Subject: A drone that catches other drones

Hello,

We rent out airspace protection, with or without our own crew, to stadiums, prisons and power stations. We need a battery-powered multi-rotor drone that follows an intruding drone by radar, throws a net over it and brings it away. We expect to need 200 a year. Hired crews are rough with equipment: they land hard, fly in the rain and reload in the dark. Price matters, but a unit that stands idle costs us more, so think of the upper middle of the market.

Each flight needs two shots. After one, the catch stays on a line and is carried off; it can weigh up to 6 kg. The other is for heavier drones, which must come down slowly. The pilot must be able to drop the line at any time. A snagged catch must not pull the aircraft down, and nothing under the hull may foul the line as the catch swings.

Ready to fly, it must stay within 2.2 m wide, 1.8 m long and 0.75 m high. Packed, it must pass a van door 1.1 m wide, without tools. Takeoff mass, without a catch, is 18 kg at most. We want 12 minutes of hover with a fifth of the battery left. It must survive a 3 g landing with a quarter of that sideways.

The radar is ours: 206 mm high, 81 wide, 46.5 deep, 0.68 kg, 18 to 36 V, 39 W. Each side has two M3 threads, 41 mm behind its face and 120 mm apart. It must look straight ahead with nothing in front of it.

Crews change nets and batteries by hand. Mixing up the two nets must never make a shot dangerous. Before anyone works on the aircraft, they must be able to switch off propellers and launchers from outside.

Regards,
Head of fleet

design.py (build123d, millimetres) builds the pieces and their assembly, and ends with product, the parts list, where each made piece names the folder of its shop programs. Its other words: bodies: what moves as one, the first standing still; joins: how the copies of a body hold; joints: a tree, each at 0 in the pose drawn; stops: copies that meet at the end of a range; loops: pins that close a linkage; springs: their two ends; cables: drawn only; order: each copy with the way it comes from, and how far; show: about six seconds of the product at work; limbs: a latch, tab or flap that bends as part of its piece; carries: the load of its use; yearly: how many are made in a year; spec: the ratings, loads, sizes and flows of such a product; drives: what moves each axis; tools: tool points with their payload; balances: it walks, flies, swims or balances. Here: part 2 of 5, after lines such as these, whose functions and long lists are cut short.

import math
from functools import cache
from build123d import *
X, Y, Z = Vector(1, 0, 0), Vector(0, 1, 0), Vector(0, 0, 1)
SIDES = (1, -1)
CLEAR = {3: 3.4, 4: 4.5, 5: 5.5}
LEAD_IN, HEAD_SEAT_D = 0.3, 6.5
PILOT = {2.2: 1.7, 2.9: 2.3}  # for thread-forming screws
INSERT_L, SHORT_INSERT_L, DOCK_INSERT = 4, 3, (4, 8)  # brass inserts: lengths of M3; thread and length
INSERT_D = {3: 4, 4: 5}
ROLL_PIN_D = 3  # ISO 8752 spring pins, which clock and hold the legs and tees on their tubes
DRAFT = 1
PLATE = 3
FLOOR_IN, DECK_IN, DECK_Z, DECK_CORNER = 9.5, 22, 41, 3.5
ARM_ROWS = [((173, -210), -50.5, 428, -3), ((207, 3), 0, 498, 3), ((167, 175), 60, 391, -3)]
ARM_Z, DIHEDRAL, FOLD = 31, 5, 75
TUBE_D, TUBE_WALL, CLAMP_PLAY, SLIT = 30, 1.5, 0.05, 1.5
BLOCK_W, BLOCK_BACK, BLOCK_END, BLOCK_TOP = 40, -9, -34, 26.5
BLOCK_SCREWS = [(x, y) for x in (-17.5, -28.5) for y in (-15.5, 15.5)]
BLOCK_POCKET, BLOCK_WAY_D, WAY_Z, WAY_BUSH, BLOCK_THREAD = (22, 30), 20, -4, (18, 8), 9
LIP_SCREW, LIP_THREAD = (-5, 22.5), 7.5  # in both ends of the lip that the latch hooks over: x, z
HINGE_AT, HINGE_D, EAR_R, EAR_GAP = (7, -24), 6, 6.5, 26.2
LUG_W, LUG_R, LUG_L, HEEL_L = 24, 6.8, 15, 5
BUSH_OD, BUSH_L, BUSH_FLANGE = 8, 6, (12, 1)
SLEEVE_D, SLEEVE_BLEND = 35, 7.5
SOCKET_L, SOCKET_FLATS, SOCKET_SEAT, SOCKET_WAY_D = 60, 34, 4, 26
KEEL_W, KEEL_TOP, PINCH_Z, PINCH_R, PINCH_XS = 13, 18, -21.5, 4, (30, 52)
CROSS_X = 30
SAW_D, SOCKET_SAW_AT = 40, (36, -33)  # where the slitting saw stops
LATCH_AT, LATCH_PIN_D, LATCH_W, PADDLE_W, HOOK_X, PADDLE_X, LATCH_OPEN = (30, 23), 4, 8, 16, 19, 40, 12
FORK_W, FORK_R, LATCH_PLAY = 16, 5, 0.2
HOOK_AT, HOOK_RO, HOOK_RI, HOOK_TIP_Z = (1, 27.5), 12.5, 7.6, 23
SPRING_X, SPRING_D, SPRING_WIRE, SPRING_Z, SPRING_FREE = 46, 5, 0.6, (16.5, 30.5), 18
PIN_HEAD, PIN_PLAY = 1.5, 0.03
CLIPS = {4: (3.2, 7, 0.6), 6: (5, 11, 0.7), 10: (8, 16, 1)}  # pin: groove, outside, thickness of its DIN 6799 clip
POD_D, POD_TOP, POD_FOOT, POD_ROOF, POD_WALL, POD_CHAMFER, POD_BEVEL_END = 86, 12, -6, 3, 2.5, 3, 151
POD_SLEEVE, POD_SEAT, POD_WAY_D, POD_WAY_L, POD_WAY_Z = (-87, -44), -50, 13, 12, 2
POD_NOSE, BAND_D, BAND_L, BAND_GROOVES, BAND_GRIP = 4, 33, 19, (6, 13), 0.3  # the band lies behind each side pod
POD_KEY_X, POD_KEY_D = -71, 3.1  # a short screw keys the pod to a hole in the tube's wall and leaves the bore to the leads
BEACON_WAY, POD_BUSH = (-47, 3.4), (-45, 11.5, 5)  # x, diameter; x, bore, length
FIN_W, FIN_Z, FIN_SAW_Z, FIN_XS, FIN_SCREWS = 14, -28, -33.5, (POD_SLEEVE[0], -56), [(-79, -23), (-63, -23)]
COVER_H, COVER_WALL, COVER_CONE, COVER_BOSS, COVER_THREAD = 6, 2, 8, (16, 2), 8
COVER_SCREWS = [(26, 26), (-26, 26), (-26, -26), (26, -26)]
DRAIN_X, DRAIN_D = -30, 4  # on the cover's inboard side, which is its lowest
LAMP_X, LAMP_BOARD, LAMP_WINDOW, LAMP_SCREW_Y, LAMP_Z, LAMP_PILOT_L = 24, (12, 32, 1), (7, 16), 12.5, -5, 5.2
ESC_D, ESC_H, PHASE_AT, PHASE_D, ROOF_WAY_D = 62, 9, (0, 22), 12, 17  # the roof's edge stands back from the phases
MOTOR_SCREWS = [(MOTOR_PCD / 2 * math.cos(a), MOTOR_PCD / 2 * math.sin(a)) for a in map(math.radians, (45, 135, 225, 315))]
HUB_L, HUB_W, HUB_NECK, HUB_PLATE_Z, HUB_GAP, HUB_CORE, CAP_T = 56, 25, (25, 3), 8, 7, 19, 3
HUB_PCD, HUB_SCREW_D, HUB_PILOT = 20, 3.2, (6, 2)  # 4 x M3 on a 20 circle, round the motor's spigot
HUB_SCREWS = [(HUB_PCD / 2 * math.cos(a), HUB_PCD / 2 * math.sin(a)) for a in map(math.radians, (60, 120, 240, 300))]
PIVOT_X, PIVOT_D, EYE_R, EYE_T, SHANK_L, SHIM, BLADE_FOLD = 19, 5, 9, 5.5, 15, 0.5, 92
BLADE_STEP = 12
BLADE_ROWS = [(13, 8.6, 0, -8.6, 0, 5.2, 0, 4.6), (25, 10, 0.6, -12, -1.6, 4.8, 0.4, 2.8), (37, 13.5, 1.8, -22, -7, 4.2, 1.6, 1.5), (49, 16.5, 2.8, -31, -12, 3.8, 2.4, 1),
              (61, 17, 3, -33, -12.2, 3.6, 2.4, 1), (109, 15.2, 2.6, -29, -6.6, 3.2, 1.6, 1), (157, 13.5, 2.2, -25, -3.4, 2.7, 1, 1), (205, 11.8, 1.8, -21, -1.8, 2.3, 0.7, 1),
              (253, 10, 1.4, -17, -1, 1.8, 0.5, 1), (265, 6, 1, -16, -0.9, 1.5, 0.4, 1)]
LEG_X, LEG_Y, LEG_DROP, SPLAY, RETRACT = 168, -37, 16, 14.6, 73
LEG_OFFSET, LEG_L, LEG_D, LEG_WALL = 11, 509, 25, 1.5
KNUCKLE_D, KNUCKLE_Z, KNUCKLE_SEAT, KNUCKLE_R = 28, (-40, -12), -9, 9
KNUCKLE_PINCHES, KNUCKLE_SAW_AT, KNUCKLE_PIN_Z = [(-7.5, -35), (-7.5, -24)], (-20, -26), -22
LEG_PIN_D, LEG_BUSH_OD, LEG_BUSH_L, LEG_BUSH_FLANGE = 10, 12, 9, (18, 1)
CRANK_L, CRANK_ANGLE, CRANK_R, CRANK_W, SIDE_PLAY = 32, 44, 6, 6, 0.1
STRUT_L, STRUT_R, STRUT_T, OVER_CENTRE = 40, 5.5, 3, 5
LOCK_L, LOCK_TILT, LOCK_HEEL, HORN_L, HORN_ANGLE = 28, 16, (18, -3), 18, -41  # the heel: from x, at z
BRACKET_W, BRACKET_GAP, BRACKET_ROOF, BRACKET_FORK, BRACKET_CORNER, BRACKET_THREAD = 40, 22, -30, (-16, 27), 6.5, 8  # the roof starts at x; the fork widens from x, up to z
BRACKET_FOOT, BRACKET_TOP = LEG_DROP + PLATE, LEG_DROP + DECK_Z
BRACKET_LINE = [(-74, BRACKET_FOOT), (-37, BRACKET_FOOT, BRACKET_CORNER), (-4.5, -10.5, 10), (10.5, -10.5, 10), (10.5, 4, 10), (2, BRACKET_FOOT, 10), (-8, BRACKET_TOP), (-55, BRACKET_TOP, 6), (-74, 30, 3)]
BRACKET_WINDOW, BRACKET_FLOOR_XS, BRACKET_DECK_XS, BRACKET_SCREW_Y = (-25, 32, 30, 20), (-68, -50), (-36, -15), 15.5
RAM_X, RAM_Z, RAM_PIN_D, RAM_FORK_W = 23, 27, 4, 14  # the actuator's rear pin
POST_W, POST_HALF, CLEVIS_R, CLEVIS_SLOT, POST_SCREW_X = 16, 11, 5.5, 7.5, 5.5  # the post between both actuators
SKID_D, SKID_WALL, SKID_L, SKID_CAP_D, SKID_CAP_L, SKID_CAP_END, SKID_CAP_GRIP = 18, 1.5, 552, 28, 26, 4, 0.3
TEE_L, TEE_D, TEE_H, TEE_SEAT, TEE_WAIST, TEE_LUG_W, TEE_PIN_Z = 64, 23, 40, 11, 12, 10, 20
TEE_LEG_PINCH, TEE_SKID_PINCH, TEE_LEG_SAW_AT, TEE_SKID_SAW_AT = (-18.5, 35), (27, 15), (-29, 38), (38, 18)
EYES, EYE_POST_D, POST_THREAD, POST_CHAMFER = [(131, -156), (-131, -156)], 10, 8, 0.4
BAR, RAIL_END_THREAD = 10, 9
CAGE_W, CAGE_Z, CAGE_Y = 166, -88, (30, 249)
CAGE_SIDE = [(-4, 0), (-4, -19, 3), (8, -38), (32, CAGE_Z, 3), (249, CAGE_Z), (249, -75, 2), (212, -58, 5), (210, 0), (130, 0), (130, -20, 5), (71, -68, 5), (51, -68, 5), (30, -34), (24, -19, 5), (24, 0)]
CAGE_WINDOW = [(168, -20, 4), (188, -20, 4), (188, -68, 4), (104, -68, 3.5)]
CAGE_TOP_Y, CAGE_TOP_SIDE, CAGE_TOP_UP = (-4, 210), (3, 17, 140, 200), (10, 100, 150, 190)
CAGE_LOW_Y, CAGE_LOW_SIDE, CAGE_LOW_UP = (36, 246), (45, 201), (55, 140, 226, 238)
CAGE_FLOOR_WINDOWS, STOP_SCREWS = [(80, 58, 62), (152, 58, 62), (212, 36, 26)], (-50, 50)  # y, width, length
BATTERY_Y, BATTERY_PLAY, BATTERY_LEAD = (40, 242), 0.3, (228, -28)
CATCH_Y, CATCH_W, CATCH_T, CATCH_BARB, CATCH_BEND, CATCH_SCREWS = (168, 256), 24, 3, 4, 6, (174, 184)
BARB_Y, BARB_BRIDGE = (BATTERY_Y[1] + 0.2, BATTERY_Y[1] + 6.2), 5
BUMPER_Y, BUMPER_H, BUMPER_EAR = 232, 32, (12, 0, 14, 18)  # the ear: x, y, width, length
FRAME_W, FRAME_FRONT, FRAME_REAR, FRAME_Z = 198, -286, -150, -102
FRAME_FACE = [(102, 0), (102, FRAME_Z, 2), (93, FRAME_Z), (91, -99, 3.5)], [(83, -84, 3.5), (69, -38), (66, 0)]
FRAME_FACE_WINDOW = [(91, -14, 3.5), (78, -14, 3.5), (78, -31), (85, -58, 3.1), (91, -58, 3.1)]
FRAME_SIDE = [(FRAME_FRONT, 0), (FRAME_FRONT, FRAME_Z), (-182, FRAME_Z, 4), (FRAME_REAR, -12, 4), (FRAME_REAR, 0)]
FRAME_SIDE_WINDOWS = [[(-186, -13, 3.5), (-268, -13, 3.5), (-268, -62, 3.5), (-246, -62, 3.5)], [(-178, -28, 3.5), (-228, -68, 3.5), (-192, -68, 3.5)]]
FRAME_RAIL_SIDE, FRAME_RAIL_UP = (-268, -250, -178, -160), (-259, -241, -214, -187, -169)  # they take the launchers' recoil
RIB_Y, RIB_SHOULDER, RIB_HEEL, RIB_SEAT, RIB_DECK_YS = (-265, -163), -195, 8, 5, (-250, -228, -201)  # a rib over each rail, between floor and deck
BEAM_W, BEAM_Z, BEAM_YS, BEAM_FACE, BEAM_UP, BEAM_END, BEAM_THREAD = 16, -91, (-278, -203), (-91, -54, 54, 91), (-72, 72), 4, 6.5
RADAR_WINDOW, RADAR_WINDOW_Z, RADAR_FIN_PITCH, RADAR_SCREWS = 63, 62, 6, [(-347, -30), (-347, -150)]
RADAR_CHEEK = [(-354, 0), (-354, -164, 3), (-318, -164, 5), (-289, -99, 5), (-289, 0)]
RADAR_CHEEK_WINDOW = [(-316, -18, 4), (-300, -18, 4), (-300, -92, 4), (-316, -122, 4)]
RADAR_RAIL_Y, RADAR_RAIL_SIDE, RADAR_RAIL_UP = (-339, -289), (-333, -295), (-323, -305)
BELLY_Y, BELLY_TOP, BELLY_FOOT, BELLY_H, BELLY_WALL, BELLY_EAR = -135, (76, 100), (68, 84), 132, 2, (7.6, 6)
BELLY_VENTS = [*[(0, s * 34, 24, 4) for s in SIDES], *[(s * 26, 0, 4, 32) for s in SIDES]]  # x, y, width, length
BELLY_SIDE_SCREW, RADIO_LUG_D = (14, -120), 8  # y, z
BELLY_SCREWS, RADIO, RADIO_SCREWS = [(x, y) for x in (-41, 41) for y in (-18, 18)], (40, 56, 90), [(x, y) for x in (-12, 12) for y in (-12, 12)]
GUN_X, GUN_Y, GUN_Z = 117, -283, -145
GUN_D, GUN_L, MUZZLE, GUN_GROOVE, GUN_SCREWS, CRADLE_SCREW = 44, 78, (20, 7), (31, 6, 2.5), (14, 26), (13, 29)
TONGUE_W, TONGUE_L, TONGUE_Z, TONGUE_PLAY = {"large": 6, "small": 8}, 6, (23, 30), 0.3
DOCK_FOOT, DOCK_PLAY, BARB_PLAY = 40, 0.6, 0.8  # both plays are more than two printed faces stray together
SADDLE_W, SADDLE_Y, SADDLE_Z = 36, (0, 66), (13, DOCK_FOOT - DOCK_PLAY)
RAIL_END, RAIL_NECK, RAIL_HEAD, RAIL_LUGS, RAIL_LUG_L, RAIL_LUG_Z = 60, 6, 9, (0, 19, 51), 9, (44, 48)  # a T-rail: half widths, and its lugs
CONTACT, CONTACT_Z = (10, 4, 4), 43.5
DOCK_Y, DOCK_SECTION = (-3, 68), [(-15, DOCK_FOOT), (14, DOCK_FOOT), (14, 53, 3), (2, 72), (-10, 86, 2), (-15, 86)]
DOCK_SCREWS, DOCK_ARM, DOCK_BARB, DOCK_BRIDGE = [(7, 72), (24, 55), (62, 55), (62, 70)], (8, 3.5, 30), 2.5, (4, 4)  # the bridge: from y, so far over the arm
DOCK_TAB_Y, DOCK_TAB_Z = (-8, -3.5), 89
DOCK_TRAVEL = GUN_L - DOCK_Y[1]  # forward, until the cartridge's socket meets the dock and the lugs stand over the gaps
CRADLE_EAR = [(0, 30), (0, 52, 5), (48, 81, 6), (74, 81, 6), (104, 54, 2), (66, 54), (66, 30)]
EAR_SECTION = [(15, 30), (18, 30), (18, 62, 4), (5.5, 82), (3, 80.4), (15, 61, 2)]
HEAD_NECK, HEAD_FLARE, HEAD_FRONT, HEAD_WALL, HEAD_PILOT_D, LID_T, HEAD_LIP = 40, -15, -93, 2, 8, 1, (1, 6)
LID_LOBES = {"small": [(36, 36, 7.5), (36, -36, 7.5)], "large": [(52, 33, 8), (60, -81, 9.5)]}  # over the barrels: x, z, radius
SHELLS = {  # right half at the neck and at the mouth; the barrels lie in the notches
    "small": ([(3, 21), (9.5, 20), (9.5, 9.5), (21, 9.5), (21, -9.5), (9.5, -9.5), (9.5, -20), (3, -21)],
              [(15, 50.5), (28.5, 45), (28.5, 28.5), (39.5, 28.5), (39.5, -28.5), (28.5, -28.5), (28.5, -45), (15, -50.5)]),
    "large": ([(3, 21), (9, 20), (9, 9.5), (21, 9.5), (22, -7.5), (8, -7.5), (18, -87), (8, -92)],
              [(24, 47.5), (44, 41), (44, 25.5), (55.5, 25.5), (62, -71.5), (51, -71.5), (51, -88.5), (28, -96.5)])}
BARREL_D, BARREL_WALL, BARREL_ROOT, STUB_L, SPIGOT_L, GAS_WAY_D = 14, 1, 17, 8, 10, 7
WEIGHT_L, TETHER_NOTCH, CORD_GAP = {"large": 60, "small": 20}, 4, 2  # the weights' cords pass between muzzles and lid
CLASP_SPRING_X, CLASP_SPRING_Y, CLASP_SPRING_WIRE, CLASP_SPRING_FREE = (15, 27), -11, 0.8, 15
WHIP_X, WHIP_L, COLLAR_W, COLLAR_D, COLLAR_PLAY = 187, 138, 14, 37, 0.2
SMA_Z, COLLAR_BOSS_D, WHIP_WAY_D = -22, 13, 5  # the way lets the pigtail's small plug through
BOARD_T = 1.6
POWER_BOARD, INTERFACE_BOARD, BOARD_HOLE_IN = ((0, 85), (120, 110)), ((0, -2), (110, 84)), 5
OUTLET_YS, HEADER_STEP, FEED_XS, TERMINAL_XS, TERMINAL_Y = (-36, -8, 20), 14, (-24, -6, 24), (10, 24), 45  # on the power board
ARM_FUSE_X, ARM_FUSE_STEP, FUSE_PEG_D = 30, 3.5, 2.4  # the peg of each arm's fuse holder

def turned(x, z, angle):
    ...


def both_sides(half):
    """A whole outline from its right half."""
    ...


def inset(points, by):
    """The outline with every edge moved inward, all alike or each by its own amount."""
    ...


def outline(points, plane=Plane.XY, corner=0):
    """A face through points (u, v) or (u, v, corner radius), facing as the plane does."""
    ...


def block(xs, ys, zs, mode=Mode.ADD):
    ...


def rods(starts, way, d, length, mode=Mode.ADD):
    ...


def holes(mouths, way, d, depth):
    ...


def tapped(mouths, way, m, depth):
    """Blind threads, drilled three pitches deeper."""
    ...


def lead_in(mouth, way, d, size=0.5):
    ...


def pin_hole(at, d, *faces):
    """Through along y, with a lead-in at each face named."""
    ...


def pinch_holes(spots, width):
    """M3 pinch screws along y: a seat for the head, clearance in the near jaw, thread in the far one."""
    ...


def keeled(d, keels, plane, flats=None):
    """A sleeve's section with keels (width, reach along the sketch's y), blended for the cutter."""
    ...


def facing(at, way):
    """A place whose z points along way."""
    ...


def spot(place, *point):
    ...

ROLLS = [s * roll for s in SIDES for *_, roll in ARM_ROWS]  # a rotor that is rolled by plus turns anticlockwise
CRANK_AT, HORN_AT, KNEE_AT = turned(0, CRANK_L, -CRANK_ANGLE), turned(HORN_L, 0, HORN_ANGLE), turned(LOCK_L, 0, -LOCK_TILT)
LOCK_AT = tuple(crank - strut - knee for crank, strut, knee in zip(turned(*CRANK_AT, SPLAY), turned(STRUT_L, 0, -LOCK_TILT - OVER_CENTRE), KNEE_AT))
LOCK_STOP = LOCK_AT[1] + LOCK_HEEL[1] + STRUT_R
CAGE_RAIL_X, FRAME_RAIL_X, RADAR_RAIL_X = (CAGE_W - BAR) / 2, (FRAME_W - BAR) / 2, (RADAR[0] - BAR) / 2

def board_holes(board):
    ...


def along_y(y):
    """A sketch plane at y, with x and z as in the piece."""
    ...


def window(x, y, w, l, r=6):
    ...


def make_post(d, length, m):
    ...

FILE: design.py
def make_tie_post():
    return make_post(EYE_POST_D, DECK_Z - PLATE, 4)


# ---------------------------------------------------------------- arm root
def make_root_block():
    """Origin on the arm's axis at the closing face, which leans back by the dihedral."""
    low, high, lean = PLATE - ARM_Z, DECK_Z - ARM_Z, math.tan(math.radians(DIHEDRAL))
    pin = turned(*HINGE_AT, DIHEDRAL)
    with BuildPart() as root:
        extrude(outline([(BLOCK_END, low), (BLOCK_BACK, low), (BLOCK_BACK, -ARM_Z), (ARM_Z * lean, -ARM_Z), (-BLOCK_TOP * lean, BLOCK_TOP, 1.5),
                         (BLOCK_BACK, BLOCK_TOP), (BLOCK_BACK, high), (BLOCK_END, high)], Plane.XZ), BLOCK_W / 2, both=True)
        for s in SIDES:
            with BuildSketch(Plane.XZ.offset(s * EAR_GAP / 2)):
                with Locations(Pos(*pin) * Rot(0, 0, DIHEDRAL)):
                    Circle(EAR_R)
                    Rectangle(HINGE_AT[0] + 2, 2 * EAR_R, align=(Align.MAX, Align.CENTER))
            extrude(amount=s * (BLOCK_W - EAR_GAP) / 2)
        pin_hole(pin, HINGE_D, BLOCK_W / 2, -BLOCK_W / 2)
        with BuildSketch(Plane.YZ.offset(BLOCK_END)):
            with Locations((0, (low + high) / 2)):
                RectangleRounded(*BLOCK_POCKET, 5.5)
        extrude(amount=BLOCK_BACK - BLOCK_END, mode=Mode.SUBTRACT)
        holes([(BLOCK_BACK - 1, 0, WAY_Z)], X, BLOCK_WAY_D, 20)
        tapped([(x, y, low) for x, y in BLOCK_SCREWS], Z, 4, BLOCK_THREAD)
        tapped([(x, y, high) for x, y in BLOCK_SCREWS], -Z, 4, BLOCK_THREAD)
        for s in SIDES:
            tapped([(LIP_SCREW[0], s * BLOCK_W / 2, LIP_SCREW[1])], Y * -s, 3, LIP_THREAD)
    return root.part


def make_arm_socket():
    """Origin on the tube's axis at the closing face. The heel under the hinge lug stops the fold."""
    (hx, hz), (lx, lz), bottom = HINGE_AT, LATCH_AT, -SLEEVE_D / 2
    heel = [(hx + dx, hz + dz) for dx, dz in (turned(-hx, -1.5, FOLD), turned(-hx, -HEEL_L, FOLD))]
    keel = [p for x in PINCH_XS for p in ((x - PINCH_R, bottom, 3.2), (x - PINCH_R, PINCH_Z - PINCH_R, 3.9), (x + PINCH_R, PINCH_Z - PINCH_R, 3.9), (x + PINCH_R, bottom, 3.2))]
    with BuildPart() as socket:
        extrude(keeled(SLEEVE_D, [(KEEL_W, -2 * TUBE_D), (FORK_W, 2 * TUBE_D)], Plane.YZ.offset(LUG_L), SOCKET_FLATS), SOCKET_L - LUG_L)
        extrude(keeled(SLEEVE_D, [(LUG_W, -2 * TUBE_D), (FORK_W, 2 * TUBE_D)], Plane.YZ, SOCKET_FLATS), LUG_L)
        with BuildSketch(Plane.XZ):
            add(outline([(0, KEEL_TOP), (0, bottom), (hx - LUG_R, hz), (hx, hz), *heel, (LUG_L - 1, hz - 3, 2), (LUG_L - 1, bottom, 3.2), *keel, (SOCKET_L, bottom), (SOCKET_L, KEEL_TOP),
                         (lx + FORK_R + 1, KEEL_TOP, 3.2), (lx + FORK_R - 0.5, lz + FORK_R, 4.5), (lx - FORK_R + 0.5, lz + FORK_R, 4.5), (lx - FORK_R - 1, KEEL_TOP, 3.2)]))
            with Locations(HINGE_AT):
                Circle(LUG_R)
        extrude(amount=SLEEVE_D, both=True, mode=Mode.INTERSECT)
        block((0, SOCKET_L), (-LATCH_W / 2 - LATCH_PLAY, LATCH_W / 2 + LATCH_PLAY), (KEEL_TOP, 2 * TUBE_D), Mode.SUBTRACT)
        holes([(SOCKET_SEAT, 0, 0)], X, TUBE_D + CLAMP_PLAY, SOCKET_L)
        holes([(0, 0, 0)], X, SOCKET_WAY_D, SOCKET_L)
        lead_in((SOCKET_L, 0, 0), -X, TUBE_D + CLAMP_PLAY)
        pin_hole(HINGE_AT, BUSH_OD, LUG_W / 2, -LUG_W / 2)
        pin_hole(LATCH_AT, LATCH_PIN_D, FORK_W / 2)
        pin_hole((CROSS_X, 0), CLEAR[3])
        holes([(SPRING_X, 0, SPRING_Z[0])], Z, SPRING_D + 0.4, 5)
        pinch_holes([(x, PINCH_Z) for x in PINCH_XS], KEEL_W)
        with BuildSketch(Plane.XZ):
            with Locations((SOCKET_SAW_AT[0] + SAW_D, SOCKET_SAW_AT[1])):
                SlotCenterToCenter(2 * SAW_D, SAW_D)
        extrude(amount=SLIT / 2, both=True, mode=Mode.SUBTRACT)
    return socket.part


def make_arm_latch():
    """A sprung rocker in the socket's coordinates: its hook drops behind the block's lip, and its belly and heel are the stops."""
    (cx, cz), (lx, lz) = HOOK_AT, LATCH_AT
    heel_x = 8
    heel_z = (KEEL_TOP - lz + heel_x * math.sin(math.radians(LATCH_OPEN))) / math.cos(math.radians(LATCH_OPEN))
    outer, inner = ((cx + dx, cz + dz) for dx, dz in (turned(HOOK_RO, 0, 50), turned(HOOK_RI, 0, 35)))
    root, tip = ((BLOCK_BACK / math.cos(math.radians(DIHEDRAL)) + z * math.tan(math.radians(DIHEDRAL)) - 0.01, z) for z in (cz, HOOK_TIP_Z))  # flat on the lip
    with BuildPart() as latch:
        with BuildSketch(Plane.XZ):
            with BuildLine():
                RadiusArc((cx - HOOK_RO, cz), outer, HOOK_RO)
                FilletPolyline(outer, (20, 27.6), (lx + 2, 27.6), (62, 39.5), radius=8)
                Line((62, 39.5), (62.6, 38))
                FilletPolyline((62.6, 38), (50, 28.5), (39, 28.5), (lx + heel_x, lz + heel_z), radius=3.2)
                Polyline((lx + heel_x, lz + heel_z), (lx, KEEL_TOP + 0.4), (22, KEEL_TOP), (16, KEEL_TOP), inner)
                RadiusArc(inner, root, -HOOK_RI)
                Polyline(root, tip, (tip[0] - 0.8, HOOK_TIP_Z), (cx - HOOK_RO, cz))
            make_face()
        extrude(amount=PADDLE_W / 2, both=True)
        for s in SIDES:
            block((HOOK_X, PADDLE_X), (s * LATCH_W / 2, s * PADDLE_W), (0, 2 * TUBE_D), Mode.SUBTRACT)
        pin_hole(LATCH_AT, LATCH_PIN_D + 0.03, LATCH_W / 2, -LATCH_W / 2)
        holes([(SPRING_X, 0, SPRING_Z[1])], -Z, SPRING_D + 0.6, 5)
    return latch.part


def make_spring(wire, length):
    with BuildPart() as spring:
        with BuildSketch():
            Circle(SPRING_D / 2)
            Circle(SPRING_D / 2 - wire, mode=Mode.SUBTRACT)
        extrude(amount=length)
    return spring.part


SPRING_SIZES = {"Latch spring": (SPRING_WIRE, SPRING_Z[1] - SPRING_Z[0]), "Clasp spring": (CLASP_SPRING_WIRE, CLASP_SPRING_X[1] - CLASP_SPRING_X[0])}


def pin_profile(d, grip):
    """Radius and z of a headed pin, from the head (above z = 0) to the tip beyond its clip's groove."""
    groove, _, clip = CLIPS[d]
    r, head, start = (d - PIN_PLAY) / 2, d / 2 + 1.5, -grip - 0.1
    end = start - clip - 0.05
    return [(head - 0.4, PIN_HEAD), (head, PIN_HEAD - 0.4), (head, 0), (r, 0), (r, start), (groove / 2, start), (groove / 2, end), (r, end), (r, end - 0.9), (r - 0.5, end - 1.4)]


def make_pin(d, grip):
    line = pin_profile(d, grip)
    with BuildPart() as pin:
        revolve(outline([(0, line[0][1]), *line, (0, line[-1][1])], Plane.XZ), Axis.Z)
    return pin.part


STRUT_W = CRANK_W + 2 * (SIDE_PLAY + STRUT_T)
PINS = {"Hinge pin": (HINGE_D, BLOCK_W), "Latch pin": (LATCH_PIN_D, FORK_W), "Leg pin": (LEG_PIN_D, BRACKET_W), "Strut pin": (HINGE_D, STRUT_W)}


def make_tube(d, wall, length):
    with BuildPart() as tube:
        with BuildSketch(Plane.YZ):
            Circle(d / 2)
            Circle(d / 2 - wall, mode=Mode.SUBTRACT)
        extrude(amount=length)
    return tube.part


ARM_TUBE_LS = [row[2] + POD_SEAT - SOCKET_SEAT for row in ARM_ROWS]
LEG_TUBE_L = LEG_L + KNUCKLE_SEAT - TEE_SEAT


def pod_key(k):
    """Mouth and direction of the hole that gives arm k's motor its roll."""
    way = Vector(0, *turned(1, 0, ROLLS[k]))
    return X * (ARM_TUBE_LS[k % 3] + POD_KEY_X - POD_SEAT) + way * (TUBE_D / 2), -way


def make_arm_tube(k):
    """k counts the arms: right front to rear, then left."""
    mouth, way = pod_key(k)
    with BuildPart() as tube:
        add(make_tube(TUBE_D, TUBE_WALL, ARM_TUBE_LS[k % 3]))
        pin_hole((CROSS_X - SOCKET_SEAT, 0), CLEAR[3])
        holes([mouth], way, POD_KEY_D, TUBE_D / 2)
        if k == 1:
            holes([(WHIP_X - SOCKET_SEAT, 0, 0)], -Z, WHIP_WAY_D, TUBE_D)  # for the whip's lead
    return tube.part


# ---------------------------------------------------------------- motor pod and propeller
def make_motor_pod():
    (x0, x1), bottom = POD_SLEEVE, -SLEEVE_D / 2
    with BuildPart() as sleeve:
        extrude(keeled(SLEEVE_D, [(FIN_W, -2 * TUBE_D)], Plane.YZ.offset(FIN_XS[0])), x1 - FIN_XS[0])
        extrude(outline([(FIN_XS[0], SLEEVE_D), (FIN_XS[0], FIN_Z, 3), (FIN_XS[1], FIN_Z, 3), (x1, bottom), (x1, -bottom - POD_NOSE), (x1 + bottom - POD_NOSE, SLEEVE_D)], Plane.XZ), SLEEVE_D, both=True, mode=Mode.INTERSECT)
    with BuildPart() as pod:
        rods([(0, 0, POD_FOOT)], Z, POD_D, POD_TOP - POD_FOOT)
        with BuildSketch(Plane.XY.offset(POD_FOOT)) as neck:
            Circle(POD_D / 2)
            Rectangle(-x1, SLEEVE_D, align=(Align.MAX, Align.CENTER))
            fillet([v for v in neck.vertices() if x1 + 1 < v.X < 0], 5.2)
        extrude(amount=POD_TOP - POD_FOOT)
        bevel = outline([(POD_D / 2 - POD_CHAMFER, POD_TOP), (POD_D / 2, POD_TOP - POD_CHAMFER), (POD_D / 2 + POD_CHAMFER, POD_TOP)], Plane.XZ)
        revolve(Rot(0, 0, -POD_BEVEL_END) * bevel, Axis.Z, 2 * POD_BEVEL_END, mode=Mode.SUBTRACT)
        for s in SIDES:  # the bevel runs out at the neck
            lead_in((*turned(POD_D / 2, 0, s * POD_BEVEL_END), POD_TOP), -Z, 0, POD_CHAMFER)
        add(sleeve.part)
        with BuildSketch(Plane.XY.offset(POD_FOOT)) as room:
            Circle(POD_D / 2 - POD_WALL)
            with Locations(*COVER_SCREWS):
                Circle(4.5, mode=Mode.SUBTRACT)
            fillet([v for v in room.vertices() if abs(math.hypot(v.X, v.Y) - POD_D / 2 + POD_WALL) < 0.01 and abs(v.Y) > 1], 4.2)
        extrude(amount=POD_TOP - POD_ROOF - POD_FOOT - 1, mode=Mode.SUBTRACT)
        holes([(0, 0, POD_FOOT)], Z, ESC_D + 1, POD_TOP - POD_ROOF - POD_FOOT)
        holes([(x0, 0, 0)], X, TUBE_D + CLAMP_PLAY, POD_SEAT - x0)
        lead_in((x0, 0, 0), X, TUBE_D + CLAMP_PLAY)
        holes([(POD_SEAT, 0, POD_WAY_Z)], X, POD_WAY_D, POD_WAY_L)
        holes([(BEACON_WAY[0], 0, POD_WAY_Z)], -Z, BEACON_WAY[1], TUBE_D)
        holes(MOTOR_SCREWS, Z, CLEAR[4], POD_TOP)
        holes([PHASE_AT], Z, ROOF_WAY_D, POD_TOP)
        tapped([(x, y, POD_FOOT) for x, y in COVER_SCREWS], Z, 3, COVER_THREAD)
        holes([(POD_KEY_X, 0, 0)], Y, 3, SLEEVE_D)
        pinch_holes(FIN_SCREWS, FIN_W)
        block((x0, x1), (-SLIT / 2, SLIT / 2), (FIN_Z, FIN_SAW_Z + SAW_D / 2), Mode.SUBTRACT)
    return pod.part


def cover_form(wall):
    r, z = POD_D / 2 - wall * 1.3, wall - COVER_H
    boss_r, boss_h = COVER_BOSS[0] / 2 - wall, COVER_BOSS[1]
    return outline([(0, 0), (r, 0), (r - 0.05, -1.5 + wall / 2), (r - COVER_CONE + wall / 2, z, 3), (boss_r + 0.5, z), (boss_r, z - boss_h), (0, z - boss_h)], Plane.XZ)


def make_pod_cover():
    """Origin on its rim. The pod drains at its low side; the middle hole drains the boss, or takes the beacon's screw."""
    def boss(at, z0, z1, d, mode=Mode.ADD):
        with Locations((*at, min(z0, z1))):
            Cone(*[d / 2 - 0.03 * abs(z - z0) for z in sorted((z0, z1))], abs(z1 - z0), align=(Align.CENTER, Align.CENTER, Align.MIN), mode=mode)

    floor = COVER_WALL - COVER_H
    with BuildPart() as cover:
        revolve(cover_form(0), Axis.Z)
        revolve(cover_form(COVER_WALL), Axis.Z, mode=Mode.SUBTRACT)
        for at in COVER_SCREWS:
            boss(at, floor - 0.5, 0, 9)
            boss(at, -COVER_H, -COVER_WALL - 0.5, 6.4, Mode.SUBTRACT)
        holes([(x, y, 0) for x, y in COVER_SCREWS], -Z, CLEAR[3], COVER_H)
        for s in SIDES:
            boss((LAMP_X, s * LAMP_SCREW_Y), floor - 0.5, LAMP_Z - POD_FOOT, 4.8)
        holes([(LAMP_X, s * LAMP_SCREW_Y, -LAMP_PILOT_L) for s in SIDES], Z, PILOT[2.2], 2 * COVER_H)
        with BuildSketch(Plane.XY.offset(-COVER_H)):
            with Locations((LAMP_X, 0)):
                RectangleRounded(*LAMP_WINDOW, 2)
        extrude(amount=COVER_WALL + 1, mode=Mode.SUBTRACT)
        holes([(0, 0, 0)], -Z, CLEAR[4], 2 * COVER_H)
        holes([(DRAIN_X, 0, 0)], -Z, DRAIN_D, 2 * COVER_H)
    return cover.part


def make_lamp_lens():
    with BuildPart() as lens:
        with BuildSketch():
            RectangleRounded(LAMP_WINDOW[0] + 4, LAMP_WINDOW[1] + 4, 3)
        extrude(amount=1)
    return lens.part

def make_board(size, screws, d=3.2, thickness=BOARD_T):
    with BuildPart() as board:
        extrude(outline([(s * size[0] / 2, t * size[1] / 2) for s, t in ((1, 1), (-1, 1), (-1, -1), (1, -1))], corner=2), thickness)
        holes(screws, Z, d, thickness)
    return board.part


def make_lamp_board():
    return make_board(LAMP_BOARD[:2], [(0, s * LAMP_SCREW_Y) for s in SIDES], 2.4, LAMP_BOARD[2])


def make_power_board():
    with BuildPart() as board:
        add(make_board(POWER_BOARD[1], board_holes(((0, 0), POWER_BOARD[1]))))
        holes([(s * ARM_FUSE_X, y + ARM_FUSE_STEP) for s in SIDES for y in OUTLET_YS], Z, FUSE_PEG_D, BOARD_T)
    return board.part


def make_interface_board():
    return make_board(INTERFACE_BOARD[1], board_holes(((0, 0), INTERFACE_BOARD[1])))


def hub_outline():
    return outline(both_sides([(HUB_CORE / 2, -HUB_W / 2), (HUB_L / 2, -8, 7), (HUB_L / 2, 8, 7), (HUB_CORE / 2, HUB_W / 2)]))


def make_prop_hub():
    """Origin on the motor's top. The folded blades stop against the core."""
    top = HUB_PLATE_Z + HUB_GAP
    with BuildPart() as hub:
        extrude(Pos(0, 0, HUB_NECK[1]) * hub_outline(), HUB_PLATE_Z - HUB_NECK[1])
        rods([(0, 0, 0)], Z, HUB_NECK[0] - 0.4, HUB_NECK[1])
        block((-HUB_CORE / 2, HUB_CORE / 2), (-HUB_W / 2, HUB_W / 2), (HUB_PLATE_Z, top))
        holes([(0, 0, 0)], Z, HUB_PILOT[0], top)
        lead_in((0, 0, 0), Z, HUB_PILOT[0], LEAD_IN)
        holes(HUB_SCREWS, Z, HUB_SCREW_D, top)
        holes([(s * PIVOT_X, 0) for s in SIDES], Z, 4, top)
    return hub.part


def make_hub_cap():
    with BuildPart() as cap:
        extrude(hub_outline(), CAP_T)
        holes(HUB_SCREWS, Z, HUB_SCREW_D, CAP_T)
        holes([(0, 0)], Z, HUB_PILOT[0], CAP_T)
        holes([(s * PIVOT_X, 0) for s in SIDES], Z, PIVOT_D + 0.03, CAP_T)
    return cap.part


def blade_line(row, hand, lift, shares=(0, 0.12, 0.35, 0.65, 1)):
    """Points from the leading to the trailing edge: on the back (lift 1), the camber line (0) or the face (-1)."""
    x, y0, z0, y1, z1, thick, camber, land = row
    swell = {0: 0, 0.12: 0.65, 0.35: 1, 0.65: 0.7, 1: 0}
    return [Vector(x, hand * (y0 + (y1 - y0) * f), z0 + (z1 - z0) * f + 4 * camber * f * (1 - f) + lift * (land + (thick - land) * swell.get(f, 0)) / 2) for f in shares]


def blade_rows():
    """Sections at even steps, so that the loft runs fair."""
    rows = BLADE_ROWS[:1]
    for a, b in zip(BLADE_ROWS, BLADE_ROWS[1:]):
        steps = (b[0] - a[0]) // BLADE_STEP
        rows += [tuple(u + (v - u) * (k + 1) / steps for u, v in zip(a, b)) for k in range(steps)]
    return rows


def make_blade(hand):
    """Origin in the middle of its eye. hand 1 turns anticlockwise, seen from above."""
    sections = []
    for row in blade_rows():
        back, face = blade_line(row, hand, 1), blade_line(row, hand, -1)
        sections.append(Face(Wire([Edge.make_spline(back), Edge.make_line(back[-1], face[-1]), Edge.make_spline(face[::-1]), Edge.make_line(face[0], back[0])])))
    with BuildPart() as blade:
        with BuildSketch():
            Circle(EYE_R)
            Rectangle(SHANK_L, 2 * EYE_R, align=(Align.MIN, Align.CENTER))
        extrude(amount=EYE_T / 2, both=True)
        loft(sections)
        holes([(0, 0, -EYE_T)], Z, PIVOT_D + 0.2, 2 * EYE_T)
    return blade.part


# ---------------------------------------------------------------- landing gear
def make_leg_bracket():
    """Origin on the leg's pivot. It carries the down-lock's pivot and stop too, so the strut's force stays inside it, and floor and deck take the leg's moment in their planes."""
    fork = KNUCKLE_D + 2 * (LEG_BUSH_FLANGE[1] + SIDE_PLAY)
    with BuildPart() as bracket:
        extrude(outline(BRACKET_LINE, Plane.XZ), BRACKET_W / 2, both=True)
        extrude(outline(window(*BRACKET_WINDOW, BRACKET_CORNER), Plane.XZ), BRACKET_W / 2, both=True, mode=Mode.SUBTRACT)
        block((-LEG_X, LEG_X), (-BRACKET_GAP / 2, BRACKET_GAP / 2), (-BRACKET_TOP, LOCK_STOP), Mode.SUBTRACT)
        for x, width, z, end in ((BRACKET_ROOF, BRACKET_GAP, BRACKET_TOP, Align.MAX), (BRACKET_FORK[0], fork, BRACKET_FORK[1], Align.MIN)):
            with BuildSketch(Plane.XY.offset(z)):
                with Locations((x, 0)):
                    RectangleRounded(LEG_X, width, BRACKET_CORNER, align=(end, Align.CENTER))
            extrude(amount=-BRACKET_TOP, mode=Mode.SUBTRACT)
        pin_hole((0, 0), LEG_PIN_D, BRACKET_W / 2, -BRACKET_W / 2)
        pin_hole(LOCK_AT, HINGE_D, BRACKET_W / 2, -BRACKET_W / 2)
        for xs, z, way in ((BRACKET_FLOOR_XS, BRACKET_FOOT, Z), (BRACKET_DECK_XS, BRACKET_TOP, -Z)):
            tapped([(x, s * BRACKET_SCREW_Y, z) for x in xs for s in SIDES], way, 4, BRACKET_THREAD)
    return bracket.part


def make_leg_knuckle():
    """Origin on the pivot. The tube is pinned and clamped below it, and the strut holds the crank above."""
    (z0, z1), inner, outer = KNUCKLE_Z, KNUCKLE_PINCHES[0][0] - PINCH_R, LEG_OFFSET + KNUCKLE_D / 2
    crank = Pos(*CRANK_AT) * Rot(0, 0, -CRANK_ANGLE)
    tip = [tuple(spot(crank, s * CRANK_R, CRANK_R, 0))[:2] for s in SIDES]
    with BuildPart() as knuckle:
        extrude(keeled(KNUCKLE_D, [(KEEL_W, LEG_OFFSET - inner)], Plane((LEG_OFFSET, 0, z0), x_dir=Y, z_dir=Z)), z1 - z0)
        extrude(outline([(inner, z1), (outer, z1), (outer - 2, KNUCKLE_R, 12), (-KNUCKLE_R, KNUCKLE_R, 8.5)], Plane.XZ), KNUCKLE_D / 2, both=True)
        extrude(outline([(0, z1), (outer, z1), (outer - 2, KNUCKLE_R, 20), (*tip[0], CRANK_R - 0.5), (*tip[1], CRANK_R - 0.5), (-KNUCKLE_R, 2)], Plane.XZ), CRANK_W / 2, both=True)
        holes([(LEG_OFFSET, 0, z0)], Z, LEG_D + CLAMP_PLAY, KNUCKLE_SEAT - z0)
        lead_in((LEG_OFFSET, 0, z0), Z, LEG_D + CLAMP_PLAY, 0.4)
        pin_hole((0, 0), LEG_BUSH_OD, KNUCKLE_D / 2, -KNUCKLE_D / 2)
        pin_hole(CRANK_AT, HINGE_D + PIN_PLAY, CRANK_W / 2, -CRANK_W / 2)
        pin_hole((LEG_OFFSET, KNUCKLE_PIN_Z), ROLL_PIN_D)
        pinch_holes(KNUCKLE_PINCHES, KEEL_W)
        with BuildSketch(Plane.XZ):
            with Locations((KNUCKLE_SAW_AT[0], KNUCKLE_SAW_AT[1] - SAW_D)):
                SlotCenterToCenter(2 * SAW_D, SAW_D, rotation=90)
        extrude(amount=SLIT / 2, both=True, mode=Mode.SUBTRACT)
    return knuckle.part


LOCK_HUB_W = BRACKET_GAP - 2 * SIDE_PLAY


def make_lock_lever():
    """Origin on its pivot, locked: its heel bears on the bracket's roof. The actuator pulls the horn, and the knee folds downward."""
    with BuildPart() as lever:
        with BuildSketch(Plane.XZ):
            add(outline([(0, 0), HORN_AT, KNEE_AT, (KNEE_AT[0], LOCK_HEEL[1]), LOCK_HEEL]))
            offset(amount=STRUT_R)
        extrude(amount=CRANK_W / 2, both=True)
        rods([(0, -LOCK_HUB_W / 2, 0)], Y, 2 * STRUT_R, LOCK_HUB_W)
        pin_hole((0, 0), HINGE_D + PIN_PLAY, LOCK_HUB_W / 2, -LOCK_HUB_W / 2)
        pin_hole(KNEE_AT, HINGE_D + PIN_PLAY, CRANK_W / 2, -CRANK_W / 2)
        pin_hole(HORN_AT, RAM_PIN_D - 0.02, CRANK_W / 2, -CRANK_W / 2)
    return lever.part


STRUT_EYES = [(0, 0), (STRUT_L, 0)]


def make_strut_link():
    with BuildPart() as link:
        with BuildSketch():
            with Locations((STRUT_L / 2, 0)):
                SlotCenterToCenter(STRUT_L, 2 * STRUT_R)
        extrude(amount=STRUT_T)
        holes(STRUT_EYES, Z, HINGE_D, STRUT_T)
    return link.part


def make_actuator_post():
    """Origin on the hull's underside. It stands between floor and deck, with a clevis for each actuator."""
    low, high, tip = RAM_Z - CLEVIS_R, RAM_Z + CLEVIS_R, RAM_X + CLEVIS_R
    with BuildPart() as post:
        extrude(outline(both_sides([(POST_HALF, PLATE), (POST_HALF, low, 5.5), (tip, low, 5), (tip, high, 5), (POST_HALF, high, 5.5), (POST_HALF, DECK_Z)]), Plane.XZ), POST_W / 2, both=True)
        for s in SIDES:
            with BuildSketch():
                with Locations((s * (2 * RAM_X - CLEVIS_SLOT), 0)):
                    SlotOverall(2 * RAM_X, CRANK_W + 2 * SIDE_PLAY)
            extrude(amount=DECK_Z, mode=Mode.SUBTRACT)
            pin_hole((s * RAM_X, RAM_Z), RAM_PIN_D, POST_W / 2, -POST_W / 2)
        for z, way in ((PLATE, Z), (DECK_Z, -Z)):
            tapped([(s * POST_SCREW_X, 0, z) for s in SIDES], way, 4, BRACKET_THREAD)
    return post.part


LEG_TUBE_PINS = [TEE_PIN_Z - TEE_SEAT, LEG_L + KNUCKLE_PIN_Z - TEE_SEAT]


def make_leg_tube():
    """x runs up the leg. Its two pin holes set the skid parallel to the pivot."""
    with BuildPart() as tube:
        add(make_tube(LEG_D, LEG_WALL, LEG_TUBE_L))
        for x, way in zip(LEG_TUBE_PINS, (Z, Y)):
            holes([X * x - way * LEG_D], way, ROLL_PIN_D, 2 * LEG_D)
    return tube.part


def make_skid_tee():
    """Origin on the skid's axis under the leg. Three slit collars pinch the tubes."""
    (lx, lz), (sy, sz), half = TEE_LEG_PINCH, TEE_SKID_PINCH, KNUCKLE_D / 2
    with BuildPart() as tee:
        extrude(keeled(TEE_D, [(TEE_LUG_W, sz + PINCH_R)], along_y(TEE_L / 2)), TEE_L)
        lug = [(sy - PINCH_R, TEE_WAIST), (sy - PINCH_R, sz + PINCH_R, 3.5), (TEE_L / 2, sz + PINCH_R, 3.5), (TEE_L / 2, -TEE_D)]
        extrude(outline(both_sides(lug), Plane.YZ), TEE_D, both=True, mode=Mode.INTERSECT)
        extrude(outline(both_sides([(TEE_D / 2, 0), (half, TEE_WAIST)]), along_y(half)), KNUCKLE_D)  # a square waist in place of the blend
        extrude(keeled(KNUCKLE_D, [(TEE_LUG_W, PINCH_R - lx)], Plane((0, 0, TEE_WAIST), x_dir=Y, z_dir=Z)), TEE_H - TEE_WAIST)
        extrude(outline([(-half, 0), (-half, lz - 6, 4.5), (lx - PINCH_R, lz - PINCH_R, 3), (lx - PINCH_R, TEE_H, 3), (0, TEE_H), (0, TEE_L), (-TEE_L, TEE_L), (-TEE_L, 0)], Plane.XZ), half, both=True, mode=Mode.SUBTRACT)
        holes([(0, -TEE_L / 2, 0)], Y, SKID_D + CLAMP_PLAY, TEE_L)
        holes([(0, 0, TEE_SEAT)], Z, LEG_D + CLAMP_PLAY, TEE_H)
        lead_in((0, 0, TEE_H), -Z, LEG_D + CLAMP_PLAY, 0.4)
        holes([(-half, 0, TEE_PIN_Z)], X, ROLL_PIN_D, KNUCKLE_D)
        pinch_holes([TEE_LEG_PINCH], TEE_LUG_W)
        rods([(TEE_LEG_SAW_AT[0], -SLIT / 2, TEE_LEG_SAW_AT[1])], Y, SAW_D, SLIT, Mode.SUBTRACT)
        for s in SIDES:
            lead_in((0, s * TEE_L / 2, 0), Y * -s, SKID_D + CLAMP_PLAY, 0.4)
            for x, d in ((TEE_LUG_W / 2, HEAD_SEAT_D), (0, CLEAR[3])):
                holes([(x, s * sy, sz)], X, d, TEE_D)
            holes([(0, s * sy, sz)], -X, 3, TEE_D)
            rods([(-SLIT / 2, s * TEE_SKID_SAW_AT[0], TEE_SKID_SAW_AT[1])], X, SAW_D, SLIT, Mode.SUBTRACT)
    return tee.part


def make_skid_cap():
    """Origin at the floor of its bore, the mouth toward -z."""
    r, mouth = SKID_CAP_D / 2, SKID_CAP_END - SKID_CAP_L
    grooves = [p for z in (mouth + 6.5, mouth + 13.5) for p in ((r, z - 1.3, 1.5), (r - 1.5, z, 0.5), (r, z + 1.3, 1.5))]
    with BuildPart() as cap:
        revolve(outline([(0, 0), (SKID_D / 2 - SKID_CAP_GRIP, 0), (SKID_D / 2 - SKID_CAP_GRIP, mouth + 1), (SKID_D / 2 + 0.5, mouth), (r, mouth, 3), *grooves, (r, SKID_CAP_END, 7), (0, SKID_CAP_END)], Plane.XZ), Axis.Z)
    return cap.part


# ---------------------------------------------------------------- battery cage and payload frame
def make_rail(span, side, up, end=False):
    """A square bar along y, with M3 threads across it and through it upright."""
    with BuildPart() as rail:
        block((-BAR / 2, BAR / 2), span, (-BAR / 2, BAR / 2))
        if side:
            holes([(-BAR / 2, y, 0) for y in side], X, 3, BAR)
        holes([(0, y, -BAR / 2) for y in up], Z, 3, BAR)
        if end:
            tapped([(0, span[0], 0)], Y, 3, RAIL_END_THREAD)
    return rail.part


RAILS = {"Cage top rail": (CAGE_TOP_Y, CAGE_TOP_SIDE, CAGE_TOP_UP), "Cage bottom rail": (CAGE_LOW_Y, CAGE_LOW_SIDE, CAGE_LOW_UP), "Battery stop": ((-70, 70), (), STOP_SCREWS),
         "Frame rail": ((FRAME_FRONT, FRAME_REAR), FRAME_RAIL_SIDE, FRAME_RAIL_UP, True), "Radar rail": (RADAR_RAIL_Y, RADAR_RAIL_SIDE, RADAR_RAIL_UP)}
CAGE_SIDE_HOLES = [*[(y, -BAR / 2) for y in CAGE_TOP_SIDE], *[(y, CAGE_Z + PLATE + BAR / 2) for y in CAGE_LOW_SIDE]]
CAGE_FLOOR_HOLES = [*[(s * CAGE_RAIL_X, y) for s in SIDES for y in CAGE_LOW_UP[:2]], *[(x, BATTERY_Y[0] - BAR / 2) for x in STOP_SCREWS]]
BUMPER_HOLES = [(s * CAGE_RAIL_X, y) for s in SIDES for y in CAGE_LOW_UP[2:]]
FRAME_FACE_HOLES = [*[(x, BEAM_Z) for x in BEAM_FACE], *[(s * FRAME_RAIL_X, -BAR / 2) for s in SIDES]]
FRAME_SIDE_HOLES = [*[(y, -BAR / 2) for y in FRAME_RAIL_SIDE], *[(y + BEAM_END, BEAM_Z) for y in BEAM_YS]]
DOCK_HOLES = [(GUN_Y + y, GUN_Z + z) for y, z in DOCK_SCREWS]
SHELF_HOLES = [(x, y) for y in BEAM_YS for x in BEAM_UP]
RADAR_RAIL_HOLES = [(y, -BAR / 2) for y in RADAR_RAIL_SIDE]


def make_plate(line, windows, screws):
    """A routed plate, lying flat."""
    with BuildPart() as plate:
        extrude(outline(line), PLATE)
        for window in windows:
            extrude(outline(window), PLATE, mode=Mode.SUBTRACT)
        holes(screws, Z, CLEAR[3], PLATE)
    return plate.part


def make_cage_side():
    return make_plate(CAGE_SIDE, [CAGE_WINDOW], CAGE_SIDE_HOLES)


def make_cage_floor():
    line = both_sides([(CAGE_W / 2, CAGE_Y[0], 2), (CAGE_W / 2, CAGE_Y[1], 2), (CATCH_W + 4, CAGE_Y[1], 6), (CATCH_W - 4, CAGE_Y[1] + BARB_BRIDGE, 6)])
    barb = window(0, BARB_Y[1] + 0.3 - 4.5, CATCH_W + 8, 9, 3.5)
    return make_plate(line, [barb, *[window(s * 39, *row) for s in SIDES for row in CAGE_FLOOR_WINDOWS]], [*CAGE_FLOOR_HOLES, *BUMPER_HOLES, *[(0, y) for y in CATCH_SCREWS]])


def make_frame_face():
    outer, inner = FRAME_FACE
    half = [*inner, *outer]
    return make_plate(both_sides(half), [[(s * x, *rest) for x, *rest in FRAME_FACE_WINDOW] for s in SIDES], FRAME_FACE_HOLES)


def make_frame_side():
    with BuildPart() as side:
        add(make_plate(FRAME_SIDE, FRAME_SIDE_WINDOWS, FRAME_SIDE_HOLES))
        holes(DOCK_HOLES, Z, CLEAR[DOCK_INSERT[0]], PLATE)
    return side.part


def make_frame_shelf():
    middle, length = sum(BEAM_YS) / 2, BEAM_YS[1] - BEAM_YS[0]
    return make_plate(window(0, middle, FRAME_W, length + BEAM_W, 2), [window(x, middle, 50, length - 26) for x in (-62, 0, 62)], SHELF_HOLES)


def make_radar_cheek():
    return make_plate(RADAR_CHEEK, [RADAR_CHEEK_WINDOW], [*RADAR_RAIL_HOLES, *RADAR_SCREWS])


def make_frame_beam():
    with BuildPart() as beam:
        Box(FRAME_W, BEAM_W, BAR)
        tapped([(x, -BEAM_W / 2, 0) for x in BEAM_FACE], Y, 3, BEAM_THREAD)
        holes([(x, 0, -BAR / 2) for x in BEAM_UP], Z, 3, BAR)
        for s in SIDES:
            tapped([(s * FRAME_W / 2, BEAM_END, 0)], X * -s, 3, BEAM_THREAD)
    return beam.part


def make_frame_rib():
    """In the hull's y and z. It stands over a frame rail, on that rail's screws, so floor and deck take the recoil's moment in their planes."""
    y0, y1 = RIB_Y
    with BuildPart() as rib:
        extrude(outline([(y0, PLATE), (y1, PLATE), (y1, PLATE + RIB_HEEL), (RIB_SHOULDER, DECK_Z), (y0, DECK_Z)], Plane.YZ), BAR / 2, both=True)
        holes([(0, y, PLATE) for y in FRAME_RAIL_UP], Z, CLEAR[3], RIB_SEAT)
        holes([(0, y, PLATE + RIB_SEAT) for y in FRAME_RAIL_UP], Z, HEAD_SEAT_D, DECK_Z)
        tapped([(0, y, DECK_Z) for y in RIB_DECK_YS], -Z, 4, BRACKET_THREAD)
    return rib.part


def make_battery_catch():
    """A leaf under the cage, z = 0 on the cage's underside. Its barb rises behind the battery through a window in the floor, whose edge takes the load."""
    (y0, y1), (face, back), top = CATCH_Y, BARB_Y, PLATE + CATCH_BARB
    with BuildPart() as catch:
        extrude(outline([(y0, 0), (y0, -CATCH_T), (y1, -CATCH_T), (y1 + 5, -CATCH_T - 2), (y1 + 5, 0, 1), (back, 0), (back, PLATE), (face + 1.5, top), (face, top), (face, 0)], Plane.YZ), CATCH_W / 2, both=True)
        holes([(0, y, 0) for y in CATCH_SCREWS], -Z, CLEAR[3], CATCH_T)
    return catch.part


def make_tail_bumper():
    """Origin under the cage's right rail."""
    screws = [(0, y - BUMPER_Y) for y in CAGE_LOW_UP[2:]]
    with BuildPart() as bumper:
        extrude(outline(window(-7, 0, 32, 32, 5)), -5)
        extrude(outline(window(*BUMPER_EAR, 3)), -8)
        loft([outline(window(-7, 0, 30, 30, 5), Plane.XY.offset(-5)), outline(window(-7, 0, 24, 24, 5), Plane.XY.offset(-BUMPER_H))])
        holes([(x, y, 0) for x, y in screws], -Z, CLEAR[3], 5)
        holes([(x, y, -5) for x, y in screws], -Z, 6.4, BUMPER_H)
        extrude(outline(window(-11, 0, 11, 18, 3)), 3 - BUMPER_H, mode=Mode.SUBTRACT)
    return bumper.part


def insert_seats(mouths, way):
    holes(mouths, way, INSERT_D[3], INSERT_L)
    holes(mouths, way, CLEAR[3], INSERT_L + 2.5)


def belly_form(wall, floor):
    return Solid.make_loft([outline(window(0, 0, w - 2 * wall, l - 2 * wall, 20 - wall), Plane.XY.offset(z)).outer_wire() for (w, l), z in ((BELLY_TOP, 0), (BELLY_FOOT, floor - BELLY_H))])


BELLY_SIDE_X = (BELLY_TOP[0] + (BELLY_TOP[0] - BELLY_FOOT[0]) * BELLY_SIDE_SCREW[1] / BELLY_H) / 2


def make_belly_moulding():
    """The radio's housing; origin on the hull's underside."""
    width, height = BELLY_EAR
    with BuildPart() as pod:
        add(belly_form(0, 0))
        fillet(pod.edges().group_by(Axis.Z)[0], 3)
        with BuildSketch():
            with Locations(*[(x - math.copysign(width / 2, x), y) for x, y in BELLY_SCREWS]):
                SlotCenterToCenter(width, width)
        extrude(amount=-height, taper=DRAFT)
        add(belly_form(BELLY_WALL, PLATE), mode=Mode.SUBTRACT)
        holes(BELLY_SCREWS, -Z, INSERT_D[3], height)
        holes([(x, y, -BELLY_H) for x, y in RADIO_SCREWS], Z, CLEAR[3], PLATE)
        for vent in BELLY_VENTS:
            extrude(outline(window(*vent, 1.5), Plane.XY.offset(-BELLY_H)), PLATE, mode=Mode.SUBTRACT)
    return pod.part


def make_belly_pod():
    with BuildPart() as pod:
        add(make_belly_moulding())
        holes([(-BELLY_TOP[0], *BELLY_SIDE_SCREW)], X, CLEAR[3], 2 * BELLY_TOP[0])
    return pod.part


# ---------------------------------------------------------------- launcher mounts and net heads
def handed(part, side):
    with BuildPart() as piece:
        add(part if side > 0 else mirror(part, Plane.YZ, mode=Mode.PRIVATE))
    return piece.part


DOCK_ROOF = RAIL_LUG_Z[1] + DOCK_PLAY


def contact_pocket(way):
    w, l, h = CONTACT
    block((-w / 2 - 0.1, w / 2 + 0.1), (RAIL_END, RAIL_END + way * l), (CONTACT_Z - h / 2 - 0.1, CONTACT_Z + h / 2 + 0.1), Mode.SUBTRACT)


def make_dock(side):
    """In the launcher's coordinates. The cradle's lugs go up through the gaps and slide back, and the arm with the thumb tab snaps down ahead of them.
    The lugs lie on the slot's ledges, with play above and beside them; the slot's end takes the recoil."""
    (y0, y1), (arm_w, arm_t, arm_l), (front, back) = DOCK_Y, DOCK_ARM, DOCK_TAB_Y
    inner, roof, low, (bridge, lift), (m, insert_l) = DOCK_SECTION[0][0], DOCK_ROOF, RAIL_LUG_Z[1] - DOCK_BARB, DOCK_BRIDGE, DOCK_INSERT
    neck, head, room = ((-half - DOCK_PLAY, half + DOCK_PLAY) for half in (RAIL_NECK, RAIL_HEAD, arm_w / 2))
    with BuildPart() as dock:
        extrude(outline(DOCK_SECTION, along_y(y1)), y1 - y0)
        block(neck, (y0, RAIL_END), (0, roof), Mode.SUBTRACT)
        block(head, (y0, RAIL_END), (RAIL_LUG_Z[0], roof), Mode.SUBTRACT)
        for y in RAIL_LUGS:
            block(head, (y - DOCK_TRAVEL - DOCK_PLAY, y - DOCK_TRAVEL + RAIL_LUG_L + DOCK_PLAY), (0, roof), Mode.SUBTRACT)
        block(room, (y0, arm_l), (roof, roof + arm_t + lift), Mode.SUBTRACT)  # for the arm
        block(room, (y0, bridge), (roof, DOCK_TAB_Z), Mode.SUBTRACT)  # for the tab
        extrude(outline([(arm_l, roof), (-BARB_PLAY, roof), (-BARB_PLAY, low), (y0, low), (front, roof + 1), (front, DOCK_TAB_Z), (back, DOCK_TAB_Z), (back, roof + arm_t, 2), (arm_l, roof + arm_t)], Plane.YZ), arm_w / 2, both=True)
        holes([(inner, y, z) for y, z in DOCK_SCREWS], X, INSERT_D[m], insert_l + 0.5)
        holes([(inner, BEAM_YS[0] + BEAM_END - GUN_Y, BEAM_Z - GUN_Z)], X, 7, 2.5)
        contact_pocket(1)
        holes([(0, RAIL_END, CONTACT_Z)], Y, 3.6, y1)
    return handed(dock.part, side)


def make_cradle(side):
    """In the launcher's coordinates."""
    (y0, y1), (z0, z1), half, (ledge, top) = SADDLE_Y, SADDLE_Z, SADDLE_W / 2, RAIL_LUG_Z
    slot = TONGUE_W["large" if side > 0 else "small"] / 2 + TONGUE_PLAY
    with BuildPart() as ear:
        extrude(outline(CRADLE_EAR, Plane.YZ), half)
        extrude(outline(EAR_SECTION, along_y(0)), -2 * GUN_L, mode=Mode.INTERSECT)
    with BuildPart() as cradle:
        extrude(outline(both_sides([(half, z0), (half, z1, 1)]), along_y(y1)), y1 - y0)
        block((-RAIL_NECK, RAIL_NECK), (y0, RAIL_END), (z1, top))
        for y in RAIL_LUGS:  # a chamfer leads each lug on to its ledge
            extrude(outline([(y, ledge), (y + RAIL_LUG_L - 1, ledge), (y + RAIL_LUG_L, ledge + 1), (y + RAIL_LUG_L, top), (y, top)], Plane.YZ), RAIL_HEAD, both=True)
        add(ear.part)
        holes([(0, 61, 74)], X, 5, SADDLE_W)
        holes([(0, y0, 0)], Y, GUN_D, GUN_L)
        holes([(0, y, 0) for y in GUN_SCREWS], Z, CLEAR[4], z1)
        holes([(0, y, GUN_D / 2 + 6) for y in GUN_SCREWS], Z, 8, 22)
        block((-slot, slot), (y0, TONGUE_L + TONGUE_PLAY), (0, TONGUE_Z[1] + TONGUE_PLAY), Mode.SUBTRACT)
        holes([(half, *CRADLE_SCREW)], -X, PILOT[2.9], 11)
        contact_pocket(-1)
        block((-2, 2), (RAIL_END - CONTACT[1], y1), (z1 - 5, CONTACT_Z), Mode.SUBTRACT)  # way for the valve's lead
    return handed(cradle.part, side)


def barrels(size):
    """Root and muzzle of the four barrels that throw the net's weights: right upper and lower, then left."""
    return [(Vector(s * BARREL_ROOT, HEAD_FLARE, math.copysign(BARREL_ROOT, z)), Vector(s * x, HEAD_FRONT, z)) for s in SIDES for x, z, _ in LID_LOBES[size]]


def barrel_cut(size, row):
    """A barrel's length along its axis, and the mitre that lays its muzzle parallel to the lid."""
    root, muzzle = barrels(size)[row]
    return round((muzzle - root).length * (1 - CORD_GAP / (HEAD_FLARE - HEAD_FRONT)) - STUB_L, 1), round((muzzle - root).get_angle(-Y), 1)


def shell_form(size, wall):
    neck, mouth = SHELLS[size]
    share = wall / (HEAD_FLARE - HEAD_FRONT)
    rear = [(a + (c - a) * share, b + (d - b) * share) for (a, b), (c, d) in zip(neck, mouth)]
    radii = [3 + wall if k in (2, 5) else 3.5 - wall for k in range(len(neck))]
    return Solid.make_loft([outline(inset(both_sides([(*p, r) for p, r in zip(line, radii)]), wall), along_y(y)).outer_wire() for line, y in ((rear, HEAD_FLARE - wall), (mouth, HEAD_FRONT))], ruled=True)


def shell_outside(size):
    """With the lip round its mouth, which stops short of the barrels."""
    proud, width = HEAD_LIP
    with BuildPart() as form:
        add(shell_form(size, -proud))
        split(bisect_by=along_y(HEAD_FRONT + width), keep=Keep.TOP)
        with Locations(*[facing(muzzle, Y) for _, muzzle in barrels(size)]):
            Cone(BARREL_D + 1, BARREL_D + 5, width, align=(Align.CENTER, Align.CENTER, Align.MIN), mode=Mode.SUBTRACT)
        add(shell_form(size, 0))
    return form.part

def make_head_shell(size):
    """In the launcher's coordinates. The net lies in it; the tether and the four weights' cords leave by notches."""
    foot, half = SHELLS[size][1][-1][1] - 2 * HEAD_LIP[0], TETHER_NOTCH / 2
    with BuildPart() as shell:
        add(shell_outside(size))
        add(shell_form(size, HEAD_WALL), mode=Mode.SUBTRACT)
        holes([(0, HEAD_FLARE, 0)], -Y, HEAD_PILOT_D + 0.2, HEAD_WALL)
        extrude(outline(both_sides([(half + 0.3, HEAD_FRONT), (half, HEAD_FRONT + TETHER_NOTCH)]), Plane.XY.offset(foot)), 10, mode=Mode.SUBTRACT)
        for _, (x, _, z) in barrels(size):
            notch = [(HEAD_FRONT, z - half - 0.3), (HEAD_FRONT + CORD_GAP, z - half), (HEAD_FRONT + CORD_GAP, z + half), (HEAD_FRONT, z + half + 0.3)]
            extrude(outline(notch, Plane.YZ.offset(x)), -math.copysign(BARREL_D, x), mode=Mode.SUBTRACT)
    return shell.part
